Notes after visiting the planting contractors' co-operative

They plant rice for small farms and can't find drivers for the season. They want a six-row riding transplanter that plants by itself while one person watches from the bund. It must also be drivable by hand, with an 80 kg rider. We would sell it through farm dealers, about 100 a year.

**Work**
- Rows 30 cm apart, hills 16 to 21 cm apart, planting depth adjustable from 15 to 30 mm.
- Standard mats, 280 x 580 mm, 6 kg wet: twelve on the planting unit, six spare.
- Granular fertilizer beside each row: 50 litres aboard, up to 400 kg/ha.
- Mud up to 25 cm deep over the hardpan; 30 cm bunds to cross with the planting unit raised.
- 5 km/h on the road, and 15 degree field ramps.
- Eight-hour days, 300 hours a season. A half-hour stop at midday is fine.

**Limits**
- 3.5 m long, 2.5 m wide, 2.8 m high, for their trucks and sheds.
- 800 kg dry.

**Must fit**
- Their guidance kit: two antennas on 5/8-11 studs, at least 1 m apart with open sky, and a field computer with a VESA 75 back.

**Safety**
- Stops within reach of the rider and of someone beside the machine, and by radio. Loss of supply must stop it. The rider must be able to brake without power.
- ISO 4254-1 and ISO 18497 apply.

**Cost**
- 16,000 euros ex works.

Our shop machines, fabricates, paints and assembles. Around us are foundries, forges, moulders, gear cutters, extruders, spring makers, rubber firms, electronics assemblers and the usual catalogue houses.

## Design

**Mud, mats and the load cases**

1. *Laden weight.* I plan for 690 kg dry. Eighteen mats add 108 kg, fertilizer 60, the rider 80 and fuel 7: 945 kg, or 9.3 kN. A 15 degree ramp then asks 9.3 x sin 15 = 2.4 kN of pull, before rolling resistance.

2. *Petrol, not batteries.* Eight hours at 4 kW is 32 kWh, which at 150 Wh/kg weighs 213 kg. It would replace about 50 kg of engine, radiator and exhaust, so the machine would reach about 850 kg against the limit of 800. An 8.3 kW petrol engine with a 9 L tank stays under it.

**Keeping wheels off the plants and cases out of the mud**

3. *Track 1,200 mm.* The wheels run midway between rows. The rear lugs are 120 mm wide, so each edge passes 90 mm from a row.

4. *A high front axle.* With the front gearbox at wheel height (325 mm), its flange would hang at 209 mm, inside 250 mm of mud. I put the axle at 550 mm and lead the drive down each kingpin through bevel pairs. The gearbox now ends at 434 mm. The rear drop case ends at 372 mm and the final-drive cases at 303 mm. Only the front knuckles, at 238 mm, dip into the mud, so they have mud seals and grease.

5. *Frame.* Two straight 80 x 40 x 3 tubes in S355 carry everything. The axles hang from them on bolted plates, so the whole driveline can be built on the bench.

**One line of shafts from wheel to claw**

6. *Travel.* A hydrostatic transmission gives stepless speed and reverse from one lever, which a push rod can work. Its 80 N m pass through 72/26, 62/36 and 80/18, together 21.2:1. That gives 1,700 N m at the rear axle and 1,700 / 0.45 = 3.8 kN of pull before gear losses. The front ratio is 15.3:1. It matches the smaller front wheels within 0.3%, so the axles don't fight.

7. *Turning.* The front axle has a differential. At the rear, spring-engaged tooth clutches free the inner wheel. Without current they stay engaged.

8. *Planting drive.* Separate electric motors would let software set the hill spacing. But the drive's limiter slips at 60 N m; at 261 rpm that is 1.6 kW, or 137 A at 12 V, and the alternator gives 60 A. A shaft geared to the wheels needs only 2 A for its clutch and keeps step unless the limiter slips. Two hills per turn come out 185 mm apart.

**Setting 8.7 hills a second in each row**

9. *Rotary cases.* A single crank arm would need 522 strokes a minute at top speed. Two arms on a rotating case halve that and balance each other.

10. *Round gears.* The claw must swing as it orbits. Non-circular gears do this, but need special cutting. I use five round 20-tooth gears per case, with an offset pin and slot at each arm; this choice follows from the cost target. The tip should leave a hole about 20 mm long, an estimate to be tested.

11. *Pushers.* A snail cam cocks a spring, which fires the plant off the claw at the bottom of the path.

12. *Mats.* A self-reversing screw moves the platform 266 mm, the mat's width less one 14 mm bite. Cleated belts advance the mats at each reversal.

13. *Depth and lift.* Three sprung floats ride on the mud, and the centre one's sensor commands the lift. Slots set the claws 10 to 35 mm under the soles. Parallel 600 mm links keep the unit upright and raise it by 600 x (sin 22 + sin 27) = 497 mm. The 40 mm cylinder gives 12.6 kN at 100 bar. Its worst place is the top, where it lifts 12.6 x 180 / 700 = 3.2 kN, against an estimated 2.0 kN for unit and mats.

**Fertilizer beside each row**

14. *Metering.* A roller with five cells gives about 16 cm³ a turn. At 100 rpm and 1.6 m/s that is 560 L/ha, about 500 kg/ha at 0.9 kg/L. A blower carries it through venturis and hoses, so the two hoppers can stand at deck height, where a person can fill them.

**Driverless, yet drivable**

15. *Steering.* A push rod on the linkage would resist the rider. A servo on the column can be uncoupled by a dog clutch. It gives 1.27 x 30 x 10.5 = 400 N m at the pitman arm before losses. I count on 360, or about 150 N m at each knuckle straight ahead.

16. *Stopping.* Two buttons and the radio stop lie in series with one contactor. Opening it, or losing supply, cuts the ignition, servo and side-clutch coils, and the stopped transmission holds the wheels on the level. The brake pedal first opens a neutral valve and then presses the discs, without power. The brake's 250 N m on the counter shaft hold 250 x 7.65 / 0.45 = 4.3 kN.

17. *Guidance kit.* A mast across the two seedling racks holds the antennas 1,200 mm apart, above everything else. The computer sits on a rack upright, ahead of the rider on the right.

18. *Cables and hoses.* The main loom runs under the deck, and the leads to the planting unit pass close to the upper lift pivot. The servo driver steps 12 V up to 48 V. Servo and blower together draw about 50 A at full load, so the battery must cover short peaks.

**Making 100 a year**

- Gear and chain cases: sand-cast A356. Dies for so many different castings wouldn't pay at this volume. Split cases have 5 mm walls with 2 degrees of draft; bearing seats are milled, and paired halves are reamed together for their dowels.
- Frame, racks and planting frame: sawn tube and laser-cut plate, welded and coated.
- Drive gears: hobbed and hardened. Bevel gears are stock items.
- Drive shafts: ground shafting where a plain bar will do, turned 42CrMo4 where there are steps or hexagons.
- Decks: aluminium sheet, to save mass.
- Hoppers, floats, bonnet and dash: rotomoulded HDPE. Lanes, shelves and lids: vacuum-formed ASA. Both use cheap tools.
- Bought: engine, transmission, differential, clutches, booster, servo, actuators, cylinder, bearings, blower and all electronics but the controller board.

**Assembly and service**

1. Weld and coat the frame.
2. Build axles, gearbox and wheel heads on the bench; bolt them under the rails and fit the wheels.
3. Fit engine, belts and control rods, then the steering gear.
4. Fit battery, deck and tank; slide the steering head into its coupling.
5. Pin on the lift links and cylinder.
6. Build the planting unit separately and hang it on its roll pin.
7. Add covers, seat, shelves, fertilizer unit and guidance kit.

The belts come off through an open notch in the engine plate. Worn platform guides slide off their bar.

**Check against the brief**

None of the changes called for below is in the model yet; all of them hold up its release.

- Six rows at 30 cm: met. Hills: missed but for 18.5 cm, which is fixed; changing them means changing gears. The planting drive needs a set of change gears from 185 / 210 = 0.88 to 185 / 160 = 1.16, ahead of the clutch so that its one stop a turn still parks the claws clear. The claws must be tested with each, up to 1.6 / 0.16 = 10 hills a second.
- Depth 15 to 30 mm: met, 10 to 35.
- Twelve mats and six spare: met. Two mats take 2 x 580 = 1,160 mm of each lane's 1,190 or so, extension included, and six shelves hold the spares.
- Fertilizer: met, about 66 L to the brim and 500 kg/ha by calculation.
- Mud of 25 cm: met for the cases, the lowest of the rear axle's at 303 mm; the front knuckles run in it. Pull isn't shown: the laden machine's drag and grip in such mud have to be measured and set against the 3.8 kN less gear losses.
- Bund of 30 cm: missed by the sum. The raised unit stands about 0.4 m above the mud when the machine is level. But with the wheels 25 cm deep, the rear drop case hangs only about 0.12 m above it, and the final-drive cases 0.05 m. The machine needs a pair of ramps to lay over the bund, no steeper than 15 degrees, or the raised unit may dip into the mud; their length and weight have to be worked out.
- 5 km/h: met by gearing, 5.8.
- Ramp: brake met, even if the changes use up the mass limit: 1,055 kg laden then ask 10.3 x sin 15 = 2.7 kN, against 4.3. For the pull, 3.8 - 2.7 leaves 1.1 kN to cover gear losses and rolling resistance, which must be worked out; if they take more, the transmission needs more torque. Tipping backwards is to be tested, because the planting unit hangs behind the rear axle; until then, reverse up. Front weights must hold the front wheels down with the platform full and the racks empty; their size has to be worked out before that test, within the 110 kg left under the mass limit.
- Size: met, 3.15 x 2.20 x 2.48 m; about 3.2 m long while lifting.
- Mass: to be checked. It is 690 kg by estimate before the changes called for here; front weights and all, they must stay within the 110 kg left.
- Antennas and VESA 75: met, 1,200 mm between the 5/8-11 studs and holes 75 mm apart.
- Stops: missed on the left and from the seat. The outside button is on the right rack only, so someone on the left has just the radio stop. The rider must lean forward to the dash button. The left rack needs a button too, and the rider's must move to where it is reached without leaning; the reach to its new place is to be tested. A contactor that welds shut would defeat every stop, so a second one is needed in series, with both monitored.
- Rider and unpowered braking: provided; to be tested.
- Loss of supply: to be tested on the level, missed on a slope, where the transmission may creep until the pedal is pressed. With nobody aboard to press it, a spring that current holds off must do so when supply fails. As the pedal also opens the neutral valve, the brake alone must then hold the ramp's 2.7 kN; the spring's force has to be worked out.
- Eight-hour day: to be tested. At 4 kW and 0.35 kg/kWh the engine burns 1.9 L an hour, so a 9 L tank lasts 4.7 hours.
- 300 hours: to be tested. A pusher spring fires up to 4.7 million times in that time, or 5.4 million with hills at 16 cm, and is a wear part.
- Standards: to be assessed. The machine doesn't sense obstacles and relies on its watcher. Sensors must stop it for anyone in its path; their range and their reliability in spray have to be tested, and they add cost. The cardan shaft to the planting unit turns bare and needs a guard.
- Cost: not costed; parts and shop hours must be added up against the 16,000 euros before release. Round gears, sand castings, stock bevels and one box casting used in three places serve it.
- Other weak spots: single rows can't be switched off, and steering force at standstill in stiff clay is untested.

design.py (build123d, millimetres) builds the pieces and their assembly, and ends with product, the parts list, where each made piece names the folder of its shop programs. Part 1 of 8:

FILE: design.py
"""Driverless six-row riding rice transplanter. X runs forward from the rear axle, Y left, Z up from the hardpan."""
from functools import cache
from math import acos, asin, atan2, cos, degrees, hypot, pi, radians, sin, sqrt, tan

from build123d import *


FWD, BACK, LEFT, RIGHT, UP, DOWN = (1, 0, 0), (-1, 0, 0), (0, 1, 0), (0, -1, 0), (0, 0, 1), (0, 0, -1)
SIDES, CENTRE = (1, -1), [(0, 0)]  # left first


def at(x=0, y=0, z=0, axis=UP, across=None):
    """A place whose Z lies along axis and whose X lies along across."""
    return Location(Plane((x, y, z), across or (LEFT if axis in (FWD, BACK) else FWD), axis))


def polar(radius, angle, centre=(0, 0)):
    return centre[0] + radius * cos(radians(angle)), centre[1] + radius * sin(radians(angle))


def bolt_circle(diameter, count, start=45, centre=(0, 0)):
    return [polar(diameter / 2, start + 360 * k / count, centre) for k in range(count)]


def grid(xs, ys):
    return [(x, y) for x in xs for y in ys]


def both(*values):
    return [s * v for v in values for s in SIDES]

WHEELBASE, TRACK, FRONT_R, REAR_R = 1100, 1200, 325, 450
ROW_PITCH, ROWS = 300, 6
ROW_Y = [(k - (ROWS - 1) / 2) * ROW_PITCH for k in range(ROWS)]
EDGE, BROKEN_EDGE, LATHE_LENGTH = 0.5, 0.35, 650  # lead-in on every turned edge; the break on shafts that are too long to turn, and on cut edges that a hand meets
PRESS = 0.03  # interference of pressed seats
HEX_PLAY, STOCK_HEX_PLAY = 0.1, 0.18  # across the flats of hexagon seats, in broached hubs and in stock gears
KEY_PLAY = 0.1  # across a keyway that slides on its key
SLIP = 0.02  # in the bore of a keyed hub that goes on by hand and is locked by a set screw
TAPER = 1 / 10  # of the cones that a nut draws tight
LONG_SHAFT_D = 24.94  # long shafts are ground under size: gears and bearings slide to their places and are bonded with retaining compound
DRAFT = 2
CABLE_BEND = 6  # radius in diameters, where there is room

# Standard parts
HEXAGONS = {8: (13, 5.3, 6.8), 10: (16, 6.4, 8.4), 12: (18, 7.5, 10.8), 16: (24, 10, 14.8), 20: (30, 12.5, 18)}  # flats, head, nut
CAP_HEADS = {3: (5.5, 2.5), 4: (7, 3), 5: (8.5, 4), 6: (10, 5), 8: (13, 6), 10: (16, 8), 12: (18, 10)}  # head, key
PITCHES = {3: 0.5, 4: 0.7, 5: 0.8, 6: 1, 8: 1.25, 10: 1.5, 12: 1.75, 14: 1.5, 16: 2, 20: 2.5}  # M14 is the oil plugs' fine thread
CLEAR = {3: 3.4, 4: 4.5, 5: 5.5, 6: 6.6, 8: 9, 10: 11, 12: 13}
TAPPING_D, TAPPING_PILOT, TAPPING_CLEAR, TAPPING_HEAD = 4.8, 3.8, 5.5, (9.1, 4)
BEARINGS = {6208: (40, 80, 18), 6206: (30, 62, 16), 6305: (25, 62, 17), 6205: (25, 52, 15), 6004: (20, 42, 12), 6001: (12, 28, 8)}
KEYS = {14: (5, 5, 3), 20: (6, 6, 3.5), 25: (8, 7, 4), 30: (8, 7, 4), 40: (12, 8, 5), 90: (8, 7, 4)}  # DIN 6885 by shaft: width, height, depth of the seat; the last is the differential's own
KEY_LENGTH, GEAR_KEY, AXLE_KEY = 20, 32, 36
RIVET_HOLE, RIVET_LENGTH, GROMMET_LIP = {5: 7, 8: 11}, {5: 12, 8: 17}, 2

# Frame. Box stock is (side that is drilled, other side, wall); a member is (stock, length, drillings).
DECK_Z, REAR_DECK_Z, DECK_T, DECK_HALF = 760, 960, 3, 900
RAIL_STOCK, BEAM_STOCK, POST_STOCK = (80, 40, 3), (30, 30, 2), (50, 50, 2)
BEAM_Z, REAR_BEAM_Z = DECK_Z - DECK_T - 15, REAR_DECK_Z - DECK_T - 15
RAIL_X, RAIL_Y, RAIL_TOP = (-10, 1740), 270, BEAM_Z - 15
RAIL_Z, RAIL_BOTTOM, RAIL_INSIDE, RAIL_OUTSIDE = RAIL_TOP - 40, RAIL_TOP - 80, RAIL_Y - 20, RAIL_Y + 20
FRONT_HANGER_X, REAR_HANGER_X = (1060, 1140), (15, 50, 265, 300)  # the rear bolts hold 2600 N m by friction, against 1760 in laden reversing
RAIL_SLEEVE = ((16, 2.5), RAIL_STOCK[1])  # the hanger bolts clamp on it
RAIL = (RAIL_STOCK[1::-1] + RAIL_STOCK[2:], RAIL_X[1] - RAIL_X[0], (RAIL_SLEEVE[0][0], [x - sum(RAIL_X) / 2 for x in FRONT_HANGER_X + REAR_HANGER_X], True))
CROSS_MEMBER, CROSS_MEMBER_X = ((60, 40, 3), 2 * RAIL_INSIDE), 1720
TOWER_BEAM, TOWER_BEAM_X = ((60, 60, 5), 2 * RAIL_INSIDE), 100  # the laden unit twists it to 30 MPa
SIDE_Y, STEP_UP_X, SIDE_FRONT_X, REAR_END_X = DECK_HALF - 15, 500, 1360, 10
HAND_RAIL_X, HAND_RAIL_Y, HAND_RAIL_Z, BACK_RAIL_Z = (50, 630), 640, 1670, 1570
FOOT, FOOT_HOLES = (40, 90, 8), grid([0], both(32))
DECK_SCREW_Y = both(545, 850)
BEAM_HOLES = [(TAPPING_PILOT, DECK_SCREW_Y, False), (RIVET_HOLE[8], [s * HAND_RAIL_Y + y for s in SIDES for _, y in FOOT_HOLES], False)]
DECK_BEAM = (BEAM_STOCK, 2 * SIDE_Y - 30, *BEAM_HOLES)
DECK_BEAM_X, REAR_BEAM_X, OUTRIGGER_X = (860, 1240), (HAND_RAIL_X[0], 200), (525, HAND_RAIL_X[1])
OUTRIGGER_Y = (RAIL_INSIDE + SIDE_Y - 15) / 2
OUTRIGGER = (BEAM_STOCK, SIDE_Y - 15 - RAIL_INSIDE, *[(size, [y - OUTRIGGER_Y for y in places if y > 0], False) for size, places, _ in BEAM_HOLES])
APRON_X, APRON_BEAM_X, APRON_SCREW_Y = 1490, (1514, 1660), both(300)
APRON_BEAM = (BEAM_STOCK, 760, (TAPPING_PILOT, APRON_SCREW_Y, False))
SIDE_RAIL = (BEAM_STOCK, SIDE_FRONT_X - STEP_UP_X)
RISER_POST = ((40, 30, 2), REAR_DECK_Z - DECK_T - RAIL_TOP - 10)
UPPER_RAIL = ((30, 40, 2), STEP_UP_X - 40 - REAR_END_X, (11, [-150, 150], True))
STEP_X, STEP_WIDTH, STEP_DROP, TREAD = 960, 340, 247, (230, 50, 3)
STEP = ((20, 2), 45, [(-STEP_WIDTH / 2, 0, 0), (-STEP_WIDTH / 2, 0, -STEP_DROP), (STEP_WIDTH / 2, 0, -STEP_DROP), (STEP_WIDTH / 2, 0, 0)])
STEP_SOCKET = ((25, 2.5), 50)
HAND_RAIL = ((28, 2), 60, [(0, 0, REAR_DECK_Z - DECK_Z), (0, 0, HAND_RAIL_Z - DECK_Z), (HAND_RAIL_X[1] - HAND_RAIL_X[0], 0, HAND_RAIL_Z - DECK_Z), (HAND_RAIL_X[1] - HAND_RAIL_X[0], 0, 0)])
BACK_RAIL = ((25, 1.5), 2 * HAND_RAIL_Y + 30)
BACK_RAIL_X = HAND_RAIL_X[0] - (HAND_RAIL[0][0] + BACK_RAIL[0][0]) / 2
NOTICE_PLATE, NOTICE_AT = (80, 200, 2), (76, 1318)  # on the right hand rail

# Spare seedling racks and antenna mast
RACK_X, RACK_Y, UPRIGHT_GAP, RACK_BAR_Z, RACK_TOP = 1522, 700, 224, 1020, 2085
SHELF_Z, SHELF_Y = (1175, 1605, 2035), 875
SHELF, SHELF_HOLES = (620, 310, 36, 25, 8, 8, 3), grid(both(UPRIGHT_GAP / 2), both(100))  # length, width, depth, corner, edge, draft, wall
SHELF_RIBS, SHELF_RIB = (-60, 0, 60), (540, 30, 5)
RACK_OUTRIGGER = (POST_STOCK, RACK_Y - 25 - RAIL_INSIDE)
RACK_POST = (POST_STOCK, RACK_BAR_Z - 25 - (RAIL_BOTTOM - 50))
RACK_BAR, TOP_BAR = (POST_STOCK, 300), ((25, 40, 2), 280)
UPRIGHT_Z = (RACK_BAR_Z + 25 + RACK_TOP) / 2
UPRIGHT = ((28, 2), RACK_TOP - RACK_BAR_Z - 25, (16, [z - 8 - UPRIGHT_Z for z in SHELF_Z], True))
SHELF_ARM_Y = 842
SHELF_ARM = ((16, 2), 320, (TAPPING_PILOT, [SHELF_Y + y - SHELF_ARM_Y for y in both(100)], False))
SHELF_GUSSET, GUSSET_T = [(0, -6), (0, -45), (8, -45), (120, -8), (120, 0), (6, 0)], 3
MAST_Z, MAST_RISE = RACK_TOP + 25, 280
MAST = ((28, 2), 70, [(0, -RACK_Y, 0), (0, -RACK_Y, MAST_RISE), (0, RACK_Y, MAST_RISE), (0, RACK_Y, 0)])
STAY = ((16, 2), 50, [(-50, 0, 0), (RACK_X - SIDE_FRONT_X, 0, 0), (RACK_X - SIDE_FRONT_X, RACK_Y + 25 - SIDE_Y, 0)])
BUMPER_Z, BUMPER_REACH = RAIL_BOTTOM - 20, 250
BUMPER = ((32, 2), 170, [(0, -470, 0), (BUMPER_REACH, -470, 0), (BUMPER_REACH, 470, 0), (0, 470, 0)])
BUMPER_LOOP, BUMPER_LOOP_Y = ((12, 0), 30, [(0, -80, 0), (0, -80, -75), (0, 80, -75), (0, 80, 0)]), both(200)
MARKER_LEAN, MARKER_KNEE, MARKER_LENGTH = 15, 270, 520
MARKER = ((8, 0), 200, [(0, 0, 0), (0, 0, MARKER_KNEE), (-MARKER_LENGTH * sin(radians(MARKER_LEAN)), 0, MARKER_KNEE + MARKER_LENGTH * cos(radians(MARKER_LEAN)))])
MARKER_TIP, MARKER_END = (-40, [(18, 25, -10), (25, 70)], []), Pos(MARKER[2][-1]) * Rot(0, -MARKER_LEAN, 0)

# Covers. A row of a sculpted cover is (height, reach from the seam, half width, fullness).
SEAM_X, COVER_WALL = 1400, 4
BONNET = [(0, 318, 205, 3), (95, 322, 208, 3), (190, 308, 206, 3), (285, 276, 198, 3), (380, 232, 184, 3), (475, 178, 160, 3)]
DASH = [(0, 112, 205, 3.5), (95, 122, 208, 3.5), (190, 152, 206, 3.5), (285, 196, 198, 3.5), (380, 226, 184, 3.5), (475, 216, 160, 3.5)]
CROWN = [(0, 174, 156, 3), (24, 158, 146, 3), (48, 134, 130, 3), (72, 102, 108, 3)]
LAMP_SEAT = [(240, 150), (340, 135), (340, 285), (240, 265)]  # recess in the bonnet's nose, seen from the side
LAMP_HOLES, CROWN_HOLES = grid(both(70), [205]), grid((30, 120), both(70))
COVER_GROMMET, FILLER_AT, FILLER_HOLE = (14, 8, COVER_WALL, 1), (95, 0), 50  # the crown pulls off its grommets and bares the fuel cap
BONNET_HOLES, DASH_HOLES = grid([45], both(165)), grid([45], both(150))
BONNET_OPENING, DASH_OPENING = (240, 250, 430), (92, 250, 430)  # reach in the floor, width, height in the seam wall
WHEEL_CENTRE, COLUMN_LEAN, COLUMN_LENGTH = (1150, 1470), 22, 880
COLUMN = Pos(WHEEL_CENTRE[0], 0, WHEEL_CENTRE[1]) * Rot(0, -COLUMN_LEAN, 0) * Pos(0, 0, -COLUMN_LENGTH)
DASH_PLACE = at(SEAM_X, 0, DECK_Z, UP, BACK)
COLUMN_HOLE, HAND_HOLE, HAND_HOLE_AT, POD_LEAD_X = 44, 100, (80, 335), 60
DASH_CONTROLS, SPEED_PIVOT, SPEED_SWING, SPEED_STEM = grid([55], both(95)), 22, 25, 8  # stop button and speed lever
APRON, APRON_REACH = (1000, 960, 105, 200, 30, 12, DECK_T), 305
ENGINE_COVER, ENGINE_COVER_X, COVER_BRIM = (640, 600, 330, 90, 35, 4, 3), 575, 22
COVER_PLINTH = (56, 30, 5)  # height, slope of its shoulder, and the step to the cover above it
COVER_HOLES, COVER_VENT_D, COVER_VENTS = grid((0, 240), both(311)), 25, grid(range(-140, 141, 35), range(90, 231, 35))
HOOP_X, HOOP_WIDTH, HOOP_T, SEAT_BOLT_Y = both(228), 40, 6, both(100)
HOOP_RISE = DECK_Z + ENGINE_COVER[2] - ENGINE_COVER[6] - RAIL_TOP
HOOP = ([(262, 0), (262, 80), (235, HOOP_RISE), (-235, HOOP_RISE), (-262, 80), (-262, 0)], HOOP_T, 10)
DECK = [(STEP_UP_X + DECK_T, 268), (STEP_UP_X + DECK_T, DECK_HALF), (SIDE_FRONT_X, DECK_HALF, 20), (SIDE_FRONT_X, 540, 40), (APRON_X, 450)]
ENGINE_BAY_X, COLUMN_WINDOW, COLUMN_WINDOW_X = 835, (220, 220, 20), 1420
REAR_DECK = ([(STEP_UP_X + DECK_T, DECK_Z - REAR_DECK_Z), (STEP_UP_X + DECK_T, 0), (REAR_END_X, 0)], DECK_T, 4)
REAR_DECK_BAY, VENT_Y, VENT, DECK_LEAD_AT = (250, 326), both(370, 410, 450, 490), (16, 110), (232, 695)
RUNG_GAP, RUNG_GAPS = (150, 34, 8), grid(both(775), (-58, -105, -152))
DECK_GROMMET = (25, 19, DECK_T, 2)
SIDE_MAT, SIDE_MAT_AT, FLOOR_MAT, FLOOR_MAT_AT, MAT_T = (650, 260), (1005, 700), (490, 220), (1180, 335), 3
SEAT_HEIGHT = 400

TANK, TANK_X, TANK_HOLES = (114, 230, 350), 1569, grid([20], both(70))
HOPPER_X, HOPPER_Y, STAND_HOLES = 335, 790, grid(both(85), (-60, 10))
DECK_SCREWS, REAR_DECK_SCREWS = grid(OUTRIGGER_X[:1] + DECK_BEAM_X, DECK_SCREW_Y), grid(REAR_BEAM_X, DECK_SCREW_Y)
FOOT_SCREWS = [[(x, s * HAND_RAIL_Y + y) for s in SIDES for _, y in FOOT_HOLES] for x in HAND_RAIL_X]
COVER_SCREWS_BELOW = [(SEAM_X + x, y) for x, y in BONNET_HOLES] + [(SEAM_X - x, y) for x, y in DASH_HOLES]

# Gears and split cases
BACKLASH, PRESSURE_ANGLE = 0.06, 20  # backlash in modules
MODULE, PINION_TEETH, GEAR_TEETH, GEAR_FACE, GEAR_HUB = 2.5, 26, 72, 20, 40
CENTRES, STAGE = MODULE * (PINION_TEETH + GEAR_TEETH) / 2, GEAR_TEETH / PINION_TEETH
REAR_MODULE, REAR_FACE, DROP_TEETH, FINAL_TEETH = 3, 25, (36, 62), (18, 80)
REAR_CENTRES = REAR_MODULE * sum(FINAL_TEETH) / 2
DROP_WINDOWS, FINAL_WINDOWS = (40, bolt_circle(114, 6, 30)), (60, bolt_circle(146, 6, 30))
# With all the rated torque on the rear axle the transfer mitres carry 222 N m, the axle mitres 382 and each wheel 848: 310, 260 and 305 MPa at the teeth's roots
RING_GEAR = (-GEAR_FACE / 2, [(MODULE * (GEAR_TEETH + 2), GEAR_FACE / 2)], [(90 - PRESS, GEAR_FACE / 2)])
MITRE, TRANSFER_MITRE, AXLE_MITRE = (3, 20, 20, 14, 25, 45), (4, 20, 20, 18, 25, 58), (5, 20, 20, 24, 40, 75)  # module, teeth, mate's teeth, face, bore, mounting distance
# At the tyre's full grip a front wheel takes 405 N m and its kingpin 203: 285 MPa at the roots of the mitres, 310 at the pinion's, and 140 on the hexagons
PINION_HEX, FRONT_HEX = 21, 30  # across the flats
BEVEL_PINION, BEVEL_WHEEL = (4, 16, 32, 24, PINION_HEX, 72), (4, 32, 16, 24, FRONT_HEX, 43)
PINION_HUB, BEVEL_WHEEL_HUB = 28, 19  # lengths of their bores
CASE_WALL, CASE_FLANGE, CASE_FLANGE_T, CASE_FLOOR, PAD = 5, 14, 10, 8, 20  # floor and pad count from the bearing's inner face
PORT_D, PORT_FLANGE, PORT_HOLES, BOX_HALF = 72, 110, bolt_circle(90, 4), 65
SPIGOT_D, SERVO_HOLES, SUN_HOLES = PORT_D - 0.06, bolt_circle(70, 4), bolt_circle(62, 3, 0)
TRANSFER_D, TRANSFER_RIM, TRANSFER_HOLES, TRANSFER_HALF = 90, 128, bolt_circle(110, 4), 80
AXLE_PORT_D, AXLE_RIM, AXLE_CIRCLE, AXLE_HALF = 112, 150, 132, 95
AXLE_HOLES = bolt_circle(AXLE_CIRCLE, 6, 30)
FINAL_CIRCLE = 126  # load and drive twist a final case with 1540 N m; its eight M10 bolts hold 1960 by friction, before the two dowels bear
FINAL_HOLES, FINAL_DOWELS = bolt_circle(FINAL_CIRCLE, 8, 22.5), bolt_circle(FINAL_CIRCLE, 2, 90)
FINAL_DOWEL_D = 10
SPIGOTS = {PORT_FLANGE: SPIGOT_D, TRANSFER_RIM: TRANSFER_D - 0.06, AXLE_RIM: AXLE_PORT_D - 0.06}  # by flange
BOSSES = {  # diameter, from, to, bores (diameter, to), screws (size, points, depth of thread or 0)
    "blind": (68, 1, 26, [(52, 15), (44, 21)], None),
    "sealed": (68, 1, 26, [(52, 15), (44, 19), (47, 26)], None),
    "sector": (78, 1, 27, [(62, 16.1), (54, 20), (62, 27)], None),  # 0.2 of end float between the two halves
    "sun": (72, 1, 26, [(52, 15), (44, 19), (52, 26)], (4, SUN_HOLES, 14)),
    "port": (PORT_FLANGE, 4, PAD, [(PORT_D, PAD)], (8, PORT_HOLES, 16)),
    "final port": (AXLE_RIM, 0, PAD, [(PORT_D, PAD)], (10, FINAL_HOLES, PAD)),
    "mount": (PORT_FLANGE, 4, PAD, [(52, 15), (44, PAD)], (8, PORT_HOLES, 16)),
    "spigot": (PORT_FLANGE, 4, PAD, [(44, PAD + 5), (52, PAD + 20)], (8, PORT_HOLES, 0)),
    "transfer spigot": (TRANSFER_RIM, 4, PAD, [(47, PAD + 5), (62, PAD + 22)], (8, TRANSFER_HOLES, 0)),
    "axle spigot": (AXLE_RIM, 4, PAD, [(70, PAD + 2), (80, PAD + 20)], (8, bolt_circle(AXLE_CIRCLE, 6, degrees(asin(TRANSFER_HALF / REAR_CENTRES)) - 30), 0)),
    "wheel blind": (98, 1, 29, [(80, 18), (70, 23)], None),
    "wheel sealed": (98, 1, 34, [(80, 18), (70, 24), (80, 34)], None),
    "small blind": (58, 1, 21, [(42, 12), (35, 16)], None),
    "small mount": (PORT_FLANGE, 4, PAD, [(42, 12), (35, PAD)], (8, PORT_HOLES, 16)),
    "servo": (84, 4, PAD, [(50, PAD)], (5, SERVO_HOLES, 0)),  # 60 mm servo flange: pilot 50, bolt circle 70
    "tube": (58, 1, 45, [(42, 12), (35, 15), (40 - PRESS, 45)], None),
    "plug": (30, 4, PAD, [(0, PAD)], (14, CENTRE, 16)),
    "sensor": (40, 4, PAD, [(25, PAD)], None),
}
FINAL_CASE = ([(0, 0, 128), (REAR_CENTRES, 0, 74)], GEAR_HUB / 2, 10)  # room, bearing's inner face, screws
FINAL_CASE_INNER = (FINAL_CASE, -1, {(0, 0): "wheel blind", (REAR_CENTRES, 0): "final port"})
FINAL_CASE_DOWELS = [(REAR_CENTRES + x, y) for x, y in FINAL_DOWELS]
FINAL_CASE_OUTER = (FINAL_CASE, 1, {(0, 0): "wheel sealed", (REAR_CENTRES, 0): "blind"})
DROP_BOX = ([(0, 0, 101), (REAR_CENTRES, 0, 62)], GEAR_HUB / 2, 8)
DROP_CASE = (DROP_BOX, 1, {(0, 0): "axle spigot", (REAR_CENTRES, 0): "mount"})
DROP_COVER = (DROP_BOX, -1, {(0, 0): "wheel blind", (REAR_CENTRES, 0): "port"})
COUNTER_AT = polar(CENTRES, 148)
INPUT_AT = polar(CENTRES, 180, COUNTER_AT)
SPEED_AT, SPEED_NOSE, SPEED_GAP = polar(MODULE * PINION_TEETH / 2, 60, INPUT_AT), 12, 1  # the sensor faces the ends of the HST pinion's teeth, on their pitch circle
GEARBOX = ([(*INPUT_AT, 54), (0, 0, 97), (*COUNTER_AT, 97)], GEAR_HUB, 10)
OIL_PLUGS = [(-25, 98), (0, -76)]  # filler with breather, and drain: the gearbox is the oil sump; the other cases are packed with grease
GEARBOX_RIGHT = (GEARBOX, 1, {(0, 0): "port", COUNTER_AT: "transfer spigot", SPEED_AT: "sensor", **dict.fromkeys(OIL_PLUGS, "plug")})
GEARBOX_LEFT = (GEARBOX, -1, {(0, 0): "port", COUNTER_AT: "mount", INPUT_AT: "port"})
NARROW_HALF, GEARBOX_HALF = GEAR_HUB / 2 + PAD, GEAR_HUB + PAD
BOX_END, BOX_SEAT, BOX_THREAD = 24, 23, 20
BEVEL_BOX = (BOX_HALF, 82, 68, PORT_D, PORT_FLANGE, PORT_HOLES)  # half size, barrel, room, port, flange, screws
TRANSFER_BOX = (TRANSFER_HALF, 102, 88, TRANSFER_D, TRANSFER_RIM, TRANSFER_HOLES)
ROD_FLAT, ROD_FLAT_TURN, ROD_FLAT_DEPTH = 55, 105, 32  # flats on one flange let the tie rod pass at full lock
AXLE_BOX = (AXLE_HALF, 124, 110, AXLE_PORT_D, AXLE_RIM, AXLE_HOLES)
BOX_FACES, TRANSFER_FACES, AXLE_FACES = [[Plane(at(*Vector(way) * half, way)) for way in (UP, DOWN, FWD)] for half in (BOX_HALF, TRANSFER_HALF, AXLE_HALF)]

# Axles
AXLE_Z, KINGPIN_Y, AXLE_STOCK = 550, 480, (60, 3)
PROP_Z = AXLE_Z + COUNTER_AT[1]
REAR_CROSS_Z = PROP_Z - sqrt(REAR_CENTRES ** 2 - TRANSFER_HALF ** 2)
REAR_CROSS_X = sqrt(REAR_CENTRES ** 2 - (REAR_CROSS_Z - REAR_R) ** 2)
DROP_X, TRANSFER_X = REAR_CROSS_X + AXLE_HALF + NARROW_HALF, WHEELBASE + COUNTER_AT[0]
FRONT_PLANE, REAR_PLANE = 19, 30  # from the outer bearing to the middle of the wheel
FRONT_HUB_Y, HUB_Y = TRACK / 2 - FRONT_PLANE, TRACK / 2 - REAR_PLANE
FINAL_Y, SOCKET = HUB_Y - BEARINGS[6208][2] - GEAR_HUB / 2, 20
AXLE_FLANGE = (-20, [(SPIGOT_D, 0), (PORT_FLANGE, 10), (68, 30)], [(52, -5), (47, 4), (44, SOCKET), (60.2, 30)])  # the step behind the bearing takes an oil seal
FINAL_FLANGE = (AXLE_FLANGE[0], [(SPIGOT_D, 0), (AXLE_RIM, 10), (76, 30)], [(52, -5), (44, SOCKET), (60.2, 30)])
TRANSFER_FLANGE = (-22, [(SPIGOTS[TRANSFER_RIM], 0), (TRANSFER_RIM, 10), (68, 30)], [(62, -5), (44, SOCKET), (60.2, 30)])
TRANSFER_CAP = (-5, [(SPIGOTS[TRANSFER_RIM], 0), (TRANSFER_RIM, 10)], [])
# A side clutch lies in a housing on each side of the axle box; heights run outward from the middle of the axle
HOUSING_LENGTH, HOUSING_FLOOR, COIL_LEAD_Z, SIDE_CLUTCH_Z, SIDE_DOGS = 74, 6, 16, (93, 131, 169), (12, 100, 72, 3)  # dogs: count, outside, inside, height
CLUTCH_HOUSING = (-20, [(SPIGOTS[AXLE_RIM], 0), (AXLE_RIM, HOUSING_LENGTH)], [(80, -2), (70, HOUSING_FLOOR), (AXLE_PORT_D, HOUSING_LENGTH)])
CLUTCH_FLANGE = (-5, [(SPIGOTS[AXLE_RIM], 0), (AXLE_RIM, 10), (76, 30)], [(44, SOCKET), (60.2, 30)])
BOX_CAP = (-20, [(SPIGOT_D, 0), (PORT_FLANGE, 10)], [(52, -5), (40, 0), (0, 10)])
SPACER, SHORT_SPACER = [(0, [(outside, length)], [(bore, length)]) for bore, outside, length in ((25.2, 32, 25), (40.2, 50, 22))]
SHAFT_SEAL, HUB_SEAL = (25, 47, 7), (50, 80, 8)
LEFT_AXLE_TUBE = (AXLE_STOCK, KINGPIN_Y - TRANSFER_HALF - 2 * GEARBOX_HALF - 2 * SOCKET)
RIGHT_AXLE_TUBE = (AXLE_STOCK, KINGPIN_Y - TRANSFER_HALF - 2 * SOCKET)
REAR_AXLE_TUBE = ((AXLE_STOCK[0], 8), FINAL_Y - NARROW_HALF - AXLE_HALF - HOUSING_LENGTH - 2 * SOCKET)  # 61 MPa at the hanger, laden
PROP_TUBE = (AXLE_STOCK, TRANSFER_X - DROP_X - TRANSFER_HALF - NARROW_HALF - 2 * SOCKET)
MITRE_END, MITRE_KEY = 20, 34  # end of the shaft and middle of the key, from the apex
TRANSFER_END, TRANSFER_KEY, AXLE_END, AXLE_KEY_Z = 23, 41.5, 35, 56
LEFT_HALF_SHAFT, RIGHT_HALF_SHAFT = [((TRANSFER_END, [(25, reach - 2)], []), {}, [(25, GEAR_KEY, [TRANSFER_KEY, reach - 20])]) for reach in (KINGPIN_Y - GEARBOX_HALF, KINGPIN_Y + GEARBOX_HALF)]
COUNTER_GEARS = (TRANSFER_HALF + 40, TRANSFER_HALF + 80)
COUNTER_SHAFT = ((TRANSFER_END, [(25, TRANSFER_HALF + 147)], []), {25: [TRANSFER_HALF + 134]}, [(25, GEAR_KEY, [TRANSFER_KEY, *COUNTER_GEARS])])
PROP_REACH = TRANSFER_X - DROP_X
PROP_SHAFT = ((TRANSFER_END, [(LONG_SHAFT_D, PROP_REACH + 70)], []), {25: [PROP_REACH + 57]}, [(25, GEAR_KEY, [TRANSFER_KEY, PROP_REACH])])
DROP_GEAR_Z = AXLE_HALF + NARROW_HALF
DROP_SHAFT = ((AXLE_END, [(40, DROP_GEAR_Z + 38)], []), {}, [(40, AXLE_KEY, [AXLE_KEY_Z, DROP_GEAR_Z])])
REAR_CROSS_SHAFT = ((1 - SIDE_CLUTCH_Z[1], [(25, -SIDE_CLUTCH_Z[0]), (40, -AXLE_MITRE[5]), (48, AXLE_END), (40, SIDE_CLUTCH_Z[0]), (25, SIDE_CLUTCH_Z[1] - 1)], []), {},
                    [(40, AXLE_KEY, [AXLE_KEY_Z]), (25, GEAR_KEY, both(SIDE_CLUTCH_Z[1] - 19.5))])
REAR_HALF_SHAFT = ((SIDE_CLUTCH_Z[1] + 2, [(25, SIDE_CLUTCH_Z[2] + 0.2), (30, FINAL_Y - 35), (25, FINAL_Y + 35)], []), {}, [(25, GEAR_KEY, [SIDE_CLUTCH_Z[1] + 21, FINAL_Y])])  # its inner end slides into the clutch
PINION_SEAT, END_THREAD, END_WASHER = AXLE_Z - FRONT_R - BEVEL_PINION[5], 20, (8.4, 30, 3)
KINGPIN_END = PINION_SEAT + PINION_HUB - 0.5
KINGPIN_SHAFT = ((TRANSFER_END, [(25, PINION_SEAT), (24, KINGPIN_END)], []), {}, [(25, GEAR_KEY, [TRANSFER_KEY])])
KINGPIN_FLATS = [(PINION_HEX - STOCK_HEX_PLAY, PINION_SEAT, KINGPIN_END)]
FOOT_BEARING_Z, SLEEVE_SCREW_Z = PINION_SEAT - TRANSFER_HALF - BEARINGS[6205][2], 5  # the screws are sunk to clear the steering arm
KINGPIN_SLEEVE = (-22, [(SPIGOTS[TRANSFER_RIM], 0), (TRANSFER_RIM, 10), (70, 14.5), (60, 23.3), (70, 29.5), (59.9, 75)], [(62, -5), (40, FOOT_BEARING_Z), (52, 75)])  # its collar stands on the bush's flange
KINGPIN_SEAL, BUSH_FLANGE, THRUST_DEPTH, NIPPLE_AT = (70, 78, 5), (75, 2.5), 9, [(100, 0)]
HUB_LENGTH, BEVEL_SEAT = 60, KINGPIN_Y + BEVEL_WHEEL[5] - FRONT_HUB_Y
FRONT_STUB = (-106, [(20, -79), (16.5, -75), (34.3, BEVEL_SEAT), (40, 0), (34.3, 58), (16.5, 62), (20, 89)], [])
FRONT_FLATS = [(FRONT_HEX - STOCK_HEX_PLAY, -75, BEVEL_SEAT), (FRONT_HEX - HEX_PLAY, 0, 58)]
GEAR_HEX, WHEEL_HEX = 41, 34  # across the flats
REAR_STUB = (-76, [(40, -58), (47, -18), (40, 0), (39, 58), (16.5, 62), (20, 89)], [])
STUB_FLATS = [(GEAR_HEX - HEX_PLAY, -58, -18), (WHEEL_HEX - HEX_PLAY, 0, 58)]
KNUCKLE_DRUM, KNUCKLE_ROOM, KNUCKLE_Z, NECK, NECK_BORE, NECK_TOP = 174, 148, (-48, -40, 50), 88, 65, 122
KNUCKLE_LUG, ARM_BOLTS, CARRIER_HOLES = (220, 35, 24), (76, 98), bolt_circle(161, 6, 30)
CARRIER_Z = (KNUCKLE_Z[2], KNUCKLE_Z[2] + 8)
HUB_CARRIER = (44, [(KNUCKLE_ROOM - 0.06, CARRIER_Z[0]), (KNUCKLE_DRUM, CARRIER_Z[1]), (108, 94, 110)], [(80, 61), (70, 83), (80, 110)])
HANGER_T = 8
FRONT_HANGER = [(x - WHEELBASE, RAIL_Z - AXLE_Z) for x in FRONT_HANGER_X[::-1]]
REAR_HANGER = [(x - REAR_CROSS_X, RAIL_Z - REAR_CROSS_Z) for x in REAR_HANGER_X[::-1]]

# Wheels: rim stock, rim's inner radius, spoke at the hub, spoke at the rim, half section of the tyre, lugs (count, root radius, root width, tip width, from, to)
SPIDER_T = 12
WHEEL_HUB = (0, [(50, 10.5), (75, FRONT_PLANE - SPIDER_T / 2), (60, HUB_LENGTH)], [(FRONT_HEX - 0.5, HUB_LENGTH)])
REAR_HUB = (0, [(50, 17.5), (75, REAR_PLANE - SPIDER_T / 2), (60, HUB_LENGTH)], [(WHEEL_HEX - 0.5, HUB_LENGTH)])
FRONT_WHEEL = ((30, 50, 2), 252, 44, 32, [(252, 31), (286, 38), (299, 26)], [(24, 284, 25, 17, 0, 42), (24, 284, 25, 17, -42, 0)])
REAR_WHEEL = ((30, 30, 2), 370, 100, 30, [(370, 20), (400, 24), (418, 14)], [(12, 405, 70, 44, -10, 10), (12, 385, 22, 15, -60, 60)])

# Engine, HST and brake
ENGINE_PLATE, ENGINE_X, MOUNT_HEIGHT, CRANK_HEIGHT = (340, 2 * RAIL_INSIDE, 6), 555, 20, 90
ENGINE_Z, ENGINE_FEET = RAIL_BOTTOM + ENGINE_PLATE[2] + MOUNT_HEIGHT, grid(both(140), both(165))
BELT_Y, PULLEY_R, PUMP_OFFSET, HST_DEPTH, BRAKE_DEPTH = 223, 52, 75, 85, 45
BELT_TAKE_UP, EXHAUST_AT = 10, (-30, 93, 95)  # the engine slides forward in slots to let the belts on
TAIL_PIPE = ((25, 1.5), 50, [(0, 0, 0), (-250, 0, 0), (-250, 230, 0)])
BELT_RUN = Vector(WHEELBASE + INPUT_AT[0] - PUMP_OFFSET - ENGINE_X, 0, PROP_Z - ENGINE_Z - CRANK_HEIGHT)
BELT_SECTION, GROOVES, PULLEY_WIDTH = [(-6.25, -3.6), (2.75, -6.35), (2.75, 6.35), (-6.25, 3.6)], both(7.5), 33  # section XPA, from the pitch line
BELT_NOTCH, HST_COUNTERBORE, FILTER_AT = (30, BELT_Y - 20), 8, (-115, 10, 0)  # the notch opens to the plate's front edge
BELT_IDLER_R, BELT_IDLER_AT, TENSION_ARM, TENSION_ANGLE = 30, (BELT_RUN.length / 2, -49), 100, -86  # on the back of the slack strands
TENSIONER_TAB, TENSIONER_TOP = (36, 140, 6), RAIL_INSIDE - 6 - BELT_Y
LEVER, LEVER_T, LEVER_SQUARE, LEVER_SEATS = 100, 8, 12, (106, 55)  # seats: HST, brake
ROD_SPAN, ROD_WIDTH, ANCHOR_SWEEP = 250, 40, 90
ROD_PIN = (10, ROD_WIDTH, 8, 13, 16, 7, 5)  # ISO 7379: shoulder and its length, thread and its length, head and its height, key
# The pedal sits on the brake's cam; the push rod's crank is loose on it and presses the pedal by a pin, so that the foot can always brake
BRAKE_SWING, BRAKE_JOURNAL, BRAKE_SQUARE, CRANK_PIN_AT, PEDAL_SEAT = 20, 25, 17, (55, 0), LEVER_SEATS[1] + LEVER_T + 0.5
PEDAL_LENGTH, PEDAL_ANGLE, PEDAL_SLOT, PEDAL_SLOT_X = 325, 208, (140, 16, 6), 1118
# In its first 8 degrees the pedal's heel opens the HST's neutral valve, which short-circuits the oil and takes all drive off; the discs bite from 10 degrees
HEEL_R, HEEL_ANGLES = 55, (62, 82, 88.5, 100)  # end of the dwell, top and foot of the ramp, end of the rest
NEUTRAL_D, NEUTRAL_LIFT, NEUTRAL_LENGTH, NEUTRAL_Z = 10, 3, 38, PEDAL_SEAT + LEVER_T / 2
PEDAL_PAD, PAD_HALF, PAD_AT, PAD_SCREWS = ([(0, -10), (0, 17), (-70, 17)], 3, 3), 35, PEDAL_LENGTH - 20, both(20)
PEDAL_HOLES, PEDAL_HOOK = [polar(PAD_AT + run, PEDAL_ANGLE) for run in PAD_SCREWS], polar(14, PEDAL_ANGLE - 90, polar(40, PEDAL_ANGLE))
PEDAL_Y, SPRING_TAB, TAB_HOOK, PEDAL_SPRING = 2 * GEARBOX_HALF + PEDAL_SEAT + LEVER_T / 2, (30, 24, 4), (10, 0), (1.6, 12, 129)  # spring: wire, outside, length

# Steering. Heights run up the column from the split of the main gear's case
STEER_MODULE, STEER_TEETH, SECTOR_TEETH, SECTOR_HALF, STEER_SWING = 1.5, 18, 189, 40, 36
STEER_CENTRES, SECTOR_R = STEER_MODULE * (STEER_TEETH + SECTOR_TEETH) / 2, STEER_MODULE * (SECTOR_TEETH + 2) / 2
STEERING_CASE = ([(0, 0, 50), (45, -105, 48), (STEER_CENTRES, 0, 54), (45, 105, 48)], GEAR_FACE / 2, 8)
STEERING_CASE_TOP = (STEERING_CASE, 1, {(0, 0): "sector", (STEER_CENTRES, 0): "small mount"})
STEERING_CASE_BOTTOM = (STEERING_CASE, -1, {(0, 0): "sector", (STEER_CENTRES, 0): "small blind"})
STEERING_DOWELS = bolt_circle(90, 2, 90)  # they keep the case from turning on its plate
STEERING_CASE_DOWELS = [(STEER_CENTRES + x, y) for x, y in STEERING_DOWELS]
STEER_STOP, STOP_HORN = STEER_SWING + 0.5, (72, 102)  # just past each lock a horn of the sector meets the case's wall, between these distances along it
STEERING_PLATE, PLATE_Z, POST_TOP, BOOSTER_Z, SERVO_Z = (120, 2 * RAIL_INSIDE, 6), GEAR_FACE / 2 + PAD, 260, 270, 420
COUPLING_KEYS, POST_FOOT = (58, 88), PLATE_Z + STEERING_PLATE[2]
STEERING_POST = ((60, 3), POST_TOP - POST_FOOT, (10, [COUPLING_KEYS[1] - (POST_FOOT + POST_TOP) / 2], False))  # a hole lets a key reach the coupling's upper set screw
STEERING_PINION = ((-22, [(20, -10), (STEER_MODULE * (STEER_TEETH + 2), 10), (20, 72)], []), {20: [COUPLING_KEYS[0]]})
SHAFT_COUPLING = (44, [(35, 102)], [(20 + SLIP, 102)])
WHEEL_CONE, WHEEL_BOSS = (813, 848), (-65, -30)  # the column's cone, and the hub on it, counted from the wheel's rim
LOWER_COLUMN = ((74, [(20, 303)], []), {20: [COUPLING_KEYS[1], 289]})
UPPER_COLUMN = ((392, [(20, WHEEL_CONE[0]), (20, 20 - TAPER * (WHEEL_CONE[1] - WHEEL_CONE[0]), WHEEL_CONE[1]), (9.5, 851), (12, 868)], []), {20: [406, 467, 832]})
WHEEL_BORE = [20 - TAPER * (COLUMN_LENGTH + z - WHEEL_CONE[0]) for z in WHEEL_BOSS]
PITMAN_EYES, PITMAN_Z, PITMAN_T = grid([-138], both(17)), -59, 20
# The 400 N m of the steering pass by a pressed hexagon in the sector (120 MPa) and by a cone in the pitman arm, which holds 610 N m under the nut's 60 kN; its key only clocks it
SECTOR_D, SECTOR_HEX, PITMAN_CONE = 30, 32, (-58, -38)
SECTOR_SHAFT = ((-88, [(20, -62), (16.5, PITMAN_CONE[0]), (SECTOR_D - TAPER * (PITMAN_CONE[1] - PITMAN_CONE[0]), SECTOR_D, PITMAN_CONE[1]), (SECTOR_D, -GEAR_FACE / 2), (36.5, GEAR_FACE / 2), (SECTOR_D, 27)], []),
                {SECTOR_D: [PITMAN_Z + PITMAN_T / 2 + 0.3]})
SECTOR_FLATS = [(SECTOR_HEX + PRESS, -GEAR_FACE / 2, GEAR_FACE / 2)]
SECTOR_RELIEF = (41, 72, 1)  # a ring sunk in each face keeps the sector off its bearings' outer rings
SECTOR_RIM_RELIEF = (264, 300, SECTOR_RELIEF[2])  # a second one lets its teeth pass between the pinion's bearings
PITMAN_BORE = [SECTOR_D - TAPER * (PITMAN_CONE[1] - PITMAN_Z - z) for z in (0, PITMAN_T)]
STEERING_ARM, ARM_SPLAY, ARM_T, BALL_WIDTH = 125, 27, 8, 24
BALL_RISE = 14
BALL_SPACER = (0, [(20, BALL_RISE)], [(12.2, BALL_RISE)])
TIE_ROD_LENGTH, TIE_ROD_THREAD = 451, 30
CLUTCH_MODULE, CLUTCH_TEETH, CLUTCH_FACE, CLUTCH_Z = 2, 45, 10, SERVO_Z + 30
CLUTCH_CENTRES = CLUTCH_MODULE * CLUTCH_TEETH
OVAL_ROOM, OVAL_SEAT = [(0, 0, 51), (CLUTCH_CENTRES, 0, 51)], 44
OVAL_CASE = ((OVAL_ROOM, 10, 8), -1, {(0, 0): "servo", (CLUTCH_CENTRES, 0): "servo"})
OVAL_COVER = ((OVAL_ROOM, OVAL_SEAT, 8), 1, {(0, 0): "tube"})
CLUTCH_RIM, SERVO_HUB, SERVO_HUB_SCREW = (CLUTCH_MODULE * (CLUTCH_TEETH + 2), CLUTCH_FACE / 2), (28, 13), 8.5  # the hub and its set screw's height
SERVO_GEAR = (-CLUTCH_FACE / 2, [CLUTCH_RIM, SERVO_HUB], [(14 + SLIP, SERVO_HUB[1])])
COLUMN_GEAR = (-CLUTCH_FACE / 2, [CLUTCH_RIM], [(20.06, CLUTCH_FACE / 2)])
DOGS, DOG_HOLE, DOG_TRAVEL = grid([0], both(18)), 6.2, 8
DOG_SPRING, DOG_SPRING_Z = (1.5, 30), (19, OVAL_SEAT - 3)  # wire and outside; its two seats
DOG_SLEEVE = (CLUTCH_FACE / 2, [(50, 28.2), (66, DOG_SPRING_Z[1] - DOG_TRAVEL)], [(20.06, DOG_SPRING_Z[0]), (31, DOG_SPRING_Z[1] - DOG_TRAVEL)])
SHIFT_AT, SHIFT_D, SHIFT_REACH, FORK_T, FORK_HOLES = (42, 33), 10, (62, 95, 95), 6, grid([0], both(20))
SHIFT_LEVER = ((SHIFT_D, 0), 20, [(0, SHIFT_REACH[0], 0), (0, -SHIFT_REACH[1], 0), (-SHIFT_REACH[2], -SHIFT_REACH[1], 0)])
FORK_STOP = [(SHIFT_AT[0] + 24, 0)]
SHIFT_FORK = [(30, 8, 3), (10, 49, 2), (-10, 49, 2), (-24, 37), (-46, 37, 4), (-46, 26, 1), (-14, 26, 12)]
COLUMN_TUBE_Z = (CLUTCH_Z + OVAL_SEAT + 15, 805)
COLUMN_TUBE, COLUMN_BUSH = ((40, 2), COLUMN_TUBE_Z[1] - COLUMN_TUBE_Z[0]), (-20, [(36 + 2 * PRESS, 0), (40, 7)], [(20.15, 7)])  # the bush's seat is knurled
TUBE_SCREW = [(0, OVAL_SEAT + 33)]
WHEEL_RIM, WHEEL_GRIP = 172, 15

# Lift: a parallelogram with the cylinder on its diagonal
PIVOT, LINK_GAP, LINK, LINK_DROOP, LIFT, SINK = (-25, 730), 180, 600, 22, 49, 18
RAM_STROKE, RAM_LENGTH, RAM_PLUG_X = (-56, 144), 420, 40  # the ends of the stroke are the lift's stops
HITCH_AT = polar(LINK, 180 + LINK_DROOP, PIVOT)
LINK_Y, LINK_BOSS_LENGTH, TOWER_Y, TOWER_T, HITCH_HALF, HITCH_T = 80, 36, 98.5, 8, 61.5, 5
LIFT_LINK = ((30, 50, 2), LINK + 54)
LINK_BOSS = (-LINK_BOSS_LENGTH / 2, [(35, LINK_BOSS_LENGTH / 2)], [(23, LINK_BOSS_LENGTH / 2)])
LINK_EYES = (LINK_BOSS[1][0][0], both(LINK / 2), True)
LINK_BRACE, BRACE_AT = (180, 2 * LINK_Y, 3), (-85, 130)
TOWER = [(PIVOT[0] - 30, PIVOT[1] - 30, 25), (TOWER_BEAM_X - 30, PIVOT[1] - 50), (TOWER_BEAM_X - 30, RAIL_TOP), (TOWER_BEAM_X + 20, RAIL_TOP), (TOWER_BEAM_X + 20, 860, 40),
         (REAR_BEAM_X[1] + 11, REAR_BEAM_Z - 35), (REAR_BEAM_X[1] + 11, REAR_BEAM_Z - 15), (25, REAR_BEAM_Z - 15), (0, PIVOT[1] + LINK_GAP + 30, 20), (PIVOT[0] - 30, PIVOT[1] + LINK_GAP + 30, 25)]
VALVE_HOLES = grid([60], (790, 860))
TOWER_PIN, HITCH_PIN = [(-half - 5, [(28, -half), (19.92, half), (16.5, half + 2), (13, half + 6), (16, half + 24)], []) for half in (TOWER_Y + TOWER_T, LINK_Y + LINK_BOSS_LENGTH / 2 + 0.5)]
HITCH_BACK, HITCH_Z, ROLL_DROP, ROLL, ROLL_ARM = 45, (-100, LINK_GAP + 32), 55, 7, 200
HITCH = ([(HITCH_HALF, 32), (HITCH_HALF, -HITCH_BACK), (-HITCH_HALF, -HITCH_BACK), (-HITCH_HALF, 32)][::-1], HITCH_T, 7)
ROLL_BOSS = (0, [(50, 84)], [(34, 84)])
ROLL_WEB, ROLL_WEB_AT = (2 * (HITCH_HALF - HITCH_T) - 0.2, 76, 3), 70
ROLL_PIN = (-58, [(24.8, -4), (45, -0.2), (29.93, 84.3), (20.5, 86.3), (16.5, 90.3), (20, 113)], [])
# Each eye of the levelling actuator lies in a fork, and the pin's shoulder bears in both cheeks
LEVEL_EYE, ROLL_FORK, ROLL_FORK_T, PIN_HEAD_GAP = (9, 31), (-13, 15, 27), 20, 0.5  # the gap along the pin; tips, floor and back, from the pin
ROLL_X, ROLL_Z = HITCH_AT[0] - HITCH_BACK - 4, HITCH_AT[1] - ROLL_DROP

# Planting drive
ROTOR_AT, CHAIN_SLOPE, FEED_SLOPE, MUD_Z = (-1121, 418), -11, 65, 268
CHAIN_PITCH, SPROCKET_TEETH, CHAIN_RUN, FEED_RUN, CHAIN_ROLLER = 9.525, 16, 31, 35, 6.35  # 06B
CHAIN_CENTRES, FEED_CENTRES, SPROCKET_R = CHAIN_RUN * CHAIN_PITCH, FEED_RUN * CHAIN_PITCH, CHAIN_PITCH / 2 / sin(pi / SPROCKET_TEETH)
CROSS_AT = polar(CHAIN_CENTRES, CHAIN_SLOPE, ROTOR_AT)
SCREW_AT = polar(FEED_CENTRES, FEED_SLOPE, CROSS_AT)
CHAIN_Y, INPUT_Y = (2 * ROW_PITCH, 0, -2 * ROW_PITCH), -NARROW_HALF - BOX_HALF

CHAIN_BOX, FEED_BOX = [([(0, 0, 32), (centres, 0, 54)], GEAR_HUB / 2, 8) for centres in (CHAIN_CENTRES, FEED_CENTRES)]
CHAIN_CASE, CENTRE_CHAIN_CASE = [(CHAIN_BOX, 0, {(0, 0): "sun", (CHAIN_CENTRES, 0): boss}) for boss in ("port", "centre spigot")]
FEED_CASE, FEED_COVER = [(FEED_BOX, 0, {(0, 0): a, (FEED_CENTRES, 0): b}) for a, b in (("sealed", "feed spigot"), ("blind", "port"))]
BOSSES |= {name: (*BOSSES["spigot"][:4], (8, bolt_circle(90, 4, 45 + turn), 0)) for name, turn in (("centre spigot", -CHAIN_SLOPE), ("feed spigot", FEED_SLOPE))}
LEFT_CROSS_TUBE, RIGHT_CROSS_TUBE = [(AXLE_STOCK, span - 2 * NARROW_HALF - 2 * SOCKET) for span in (CHAIN_Y[0], CHAIN_Y[0] + 2 * INPUT_Y)]
CROSS_SHAFT = ((-CHAIN_Y[0] - 35, [(LONG_SHAFT_D, CHAIN_Y[0] + 35)], []), {25: [*CHAIN_Y, 2 * INPUT_Y, INPUT_Y + MITRE_KEY]})
YOKE_HUB, CLUTCH_REACH, INPUT_REACH, TELESCOPE = (35, 65), 160, 220, 450
INPUT_SHAFT = ((MITRE_END, [(25, 143), (20, 185)], []), {25: [MITRE_KEY], 20: [170]})
INPUT_SLEEVE = (-20, [(SPIGOT_D, 0), (PORT_FLANGE, 10), (56, 90)], [(52, -5), (35, 78), (42, 90)])

# Rotary case and arms. Heights run outward from the chain case's split.
PLANET_MODULE, PLANET_TEETH, PLANET_FACE, PLANET_Z = 2, 20, 10, 83
IDLER_R = PLANET_MODULE * PLANET_TEETH
ARM_OFFSET, CRANK_PIN_R, CRANK_PIN_D, CLAW_SET, ROTOR_ANGLE = 7.5, 12.5, 6, 83, -78  # the claw points CLAW_SET below its slot, and stands at 58 degrees at the bottom
# The planets are timed four teeth ahead of the sun, so that the claw has ended its swing when it meets the mud: its tip then stands nearly still over the ground and leaves a hole 20 mm long
CRANK_PHASE = CHAIN_SLOPE + 4 * 360 / PLANET_TEETH
ARM_R, ROW_Z = 2 * IDLER_R + ARM_OFFSET, ROW_PITCH / 2
COVER_Z, ROTOR_Z, ROTOR_FLOOR, ROTOR_TOP, CRANK_TOP, ROTOR_HUB_TOP, ARM_BOSS_TOP = 60, 68, 88.5, 94, 97, 112, 131
ROTOR_SHAPE, ROTOR_ROOM = [(-ARM_R, 0, 31), (0, 0, 42), (ARM_R, 0, 31), (0, 0, 42)], [(1 - ARM_R, 0, 25), (ARM_R - 1, 0, 25)]
ROTOR_HOLES, STUD_X = grid(both(35), both(31)), both(IDLER_R, 2 * IDLER_R)
ROTOR_SHAFT = ((-130, [(12, -114), (9.5, -111), (20, -ROTOR_FLOOR), (25, ROTOR_FLOOR), (20, 111), (9.5, 114), (12, 130)], []), {25: [0], 20: both(99.5)})
SUN_RELIEF = 0.4  # the pilot ends short of its bore's floor, so that only the flange seats
SUN_GEAR = (39 + SUN_RELIEF, [(51.96, 46), (72, 52), (50, 66), (32, PLANET_Z - PLANET_FACE / 2), (IDLER_R + 2 * PLANET_MODULE, PLANET_Z + PLANET_FACE / 2)], [(25.6, PLANET_Z + PLANET_FACE / 2)])
STUD_D, STUD_PAD_R, STUD_PAD_TOP = 12, 18, PLANET_Z - PLANET_FACE / 2 - 1  # two pads on the cover hold the hardened studs right up to their gears
IDLER_GEAR = (-PLANET_FACE / 2, [(IDLER_R + 2 * PLANET_MODULE, PLANET_FACE / 2)], [(STUD_D, PLANET_FACE / 2)])
GEAR_STUD = (COVER_Z, [(STUD_D + PRESS, STUD_PAD_TOP), (STUD_D + 3, PLANET_Z - PLANET_FACE / 2 - 0.1), (STUD_D - 0.05, PLANET_Z + PLANET_FACE / 2 - 0.2)], [])  # its collar lies between pad and gear
ARM_SHAFT = (ROTOR_FLOOR - ROW_Z, [(44, CRANK_TOP - ROW_Z - 1), (16, CRANK_TOP - ROW_Z), (12, CRANK_TOP + 9 - ROW_Z), (12, 11.94, CRANK_TOP + 11 - ROW_Z), (11.94, 17.8), (6.2, 19.8), (8, 28)], [])
ARM_BORES = ((46, CRANK_TOP), (28, CRANK_TOP + 8), (20, ARM_BOSS_TOP))
CRANK_SLOT = (CRANK_PIN_R - ARM_OFFSET - 0.5, CRANK_PIN_D + 0.1, 5)  # slot: inner end, width, depth
ARM_Z, ARM_FLOOR, CAM_ROOM = (-18, 10), -7, [(-20, 0, 10.5), (0, 0, 28)]
# The lid drives the arm without play: it is pressed on the shaft's square, drawn against its shoulder and dowelled to the arm; 41 MPa on the flats at work, 370 when the limiter slips
LID_T, ARM_SQUARE, LID_DOWELS = 8, 9, grid([27], both(22))
ARM_SHAPE = [(0, 33), (40, 30, 8), (47, 14, 10.5), (94, 14, 3)]
SPRING_ROOM, SPRING_WIDTH, LID_HOLES, CLAW_HOLES = (30, 72), 14, grid([42], both(14)), (77, 86)
# A snail cam draws the tappet back by its finger and cocks the spring; at the bottom of the path its step lets the pusher fly to the claw's tips
CAM_BASE, CAM_T, PUSHER_LIFT, CAM_RISE, CAM_STEP, CAM_UNDERCUT = 10, 10, 15, 245, 201, 12  # angles from the flat; the rise takes half a turn
CAM_RELIEF = 2  # the finger is still so far off the base circle when the lug meets the buffer, which a shot squeezes by 1.3
CAM_TOP = CAM_BASE + CAM_RELIEF + PUSHER_LIFT
CAM_BORE, CAM_FLAT, SLEEVE_PIN_Z, SLEEVE_SLOT = 16, 7.2, -24, (12.5, 3.1, 9)  # a flat clocks the cam and a pin its sleeve; slot: reach, width, depth
FINGER_R, FINGER_Z, TAPPET_Z, TAPPET_LUG, LUG_Z = 2.5, -4, (5.3, 9.7), (47, 52), -6
FINGER_X = -CAM_TOP - FINGER_R
TAPPET, TAPPET_SLOT = [(-30, 9.5, 9), (4, 9.5, 5), (10, 6.5, 5.5), (TAPPET_LUG[1], 6.5)], [(-PUSHER_LIFT - CAM_RELIEF, 0, 6.1), (0.5, 0, 6.1)]
CAM_SLEEVE = (-39, [(20 + PRESS, -20.5), (20 + PRESS, 19.92, -19), (19.92, -5), (CAM_BORE - 0.05, CAM_T / 2)], [(12, CAM_T / 2)])  # its seat in the case is knurled
PUSHER_SEAL, PUSHER_BUFFER, ARM_FELT = (8, 14, 4), (8.4, 13, 5), (20, 30, 1.4)
CLAW_TIP, CLAW_T, CLAW_BEVEL = 137, 2, (0.4, 15)  # bevel: land, angle
CLAW = [(70, 7, 2), (CLAW_TIP, 7), (CLAW_TIP, 5.5), (124, 3), (100, 3, 2.5)]
FOOT_X = CLAW_TIP - PUSHER_LIFT - 4
PUSHER_ROD = (TAPPET_LUG[0] + 0.3, [(6 + PRESS, TAPPET_LUG[1]), (8, FOOT_X), (6 + PRESS, FOOT_X + 4)], [])
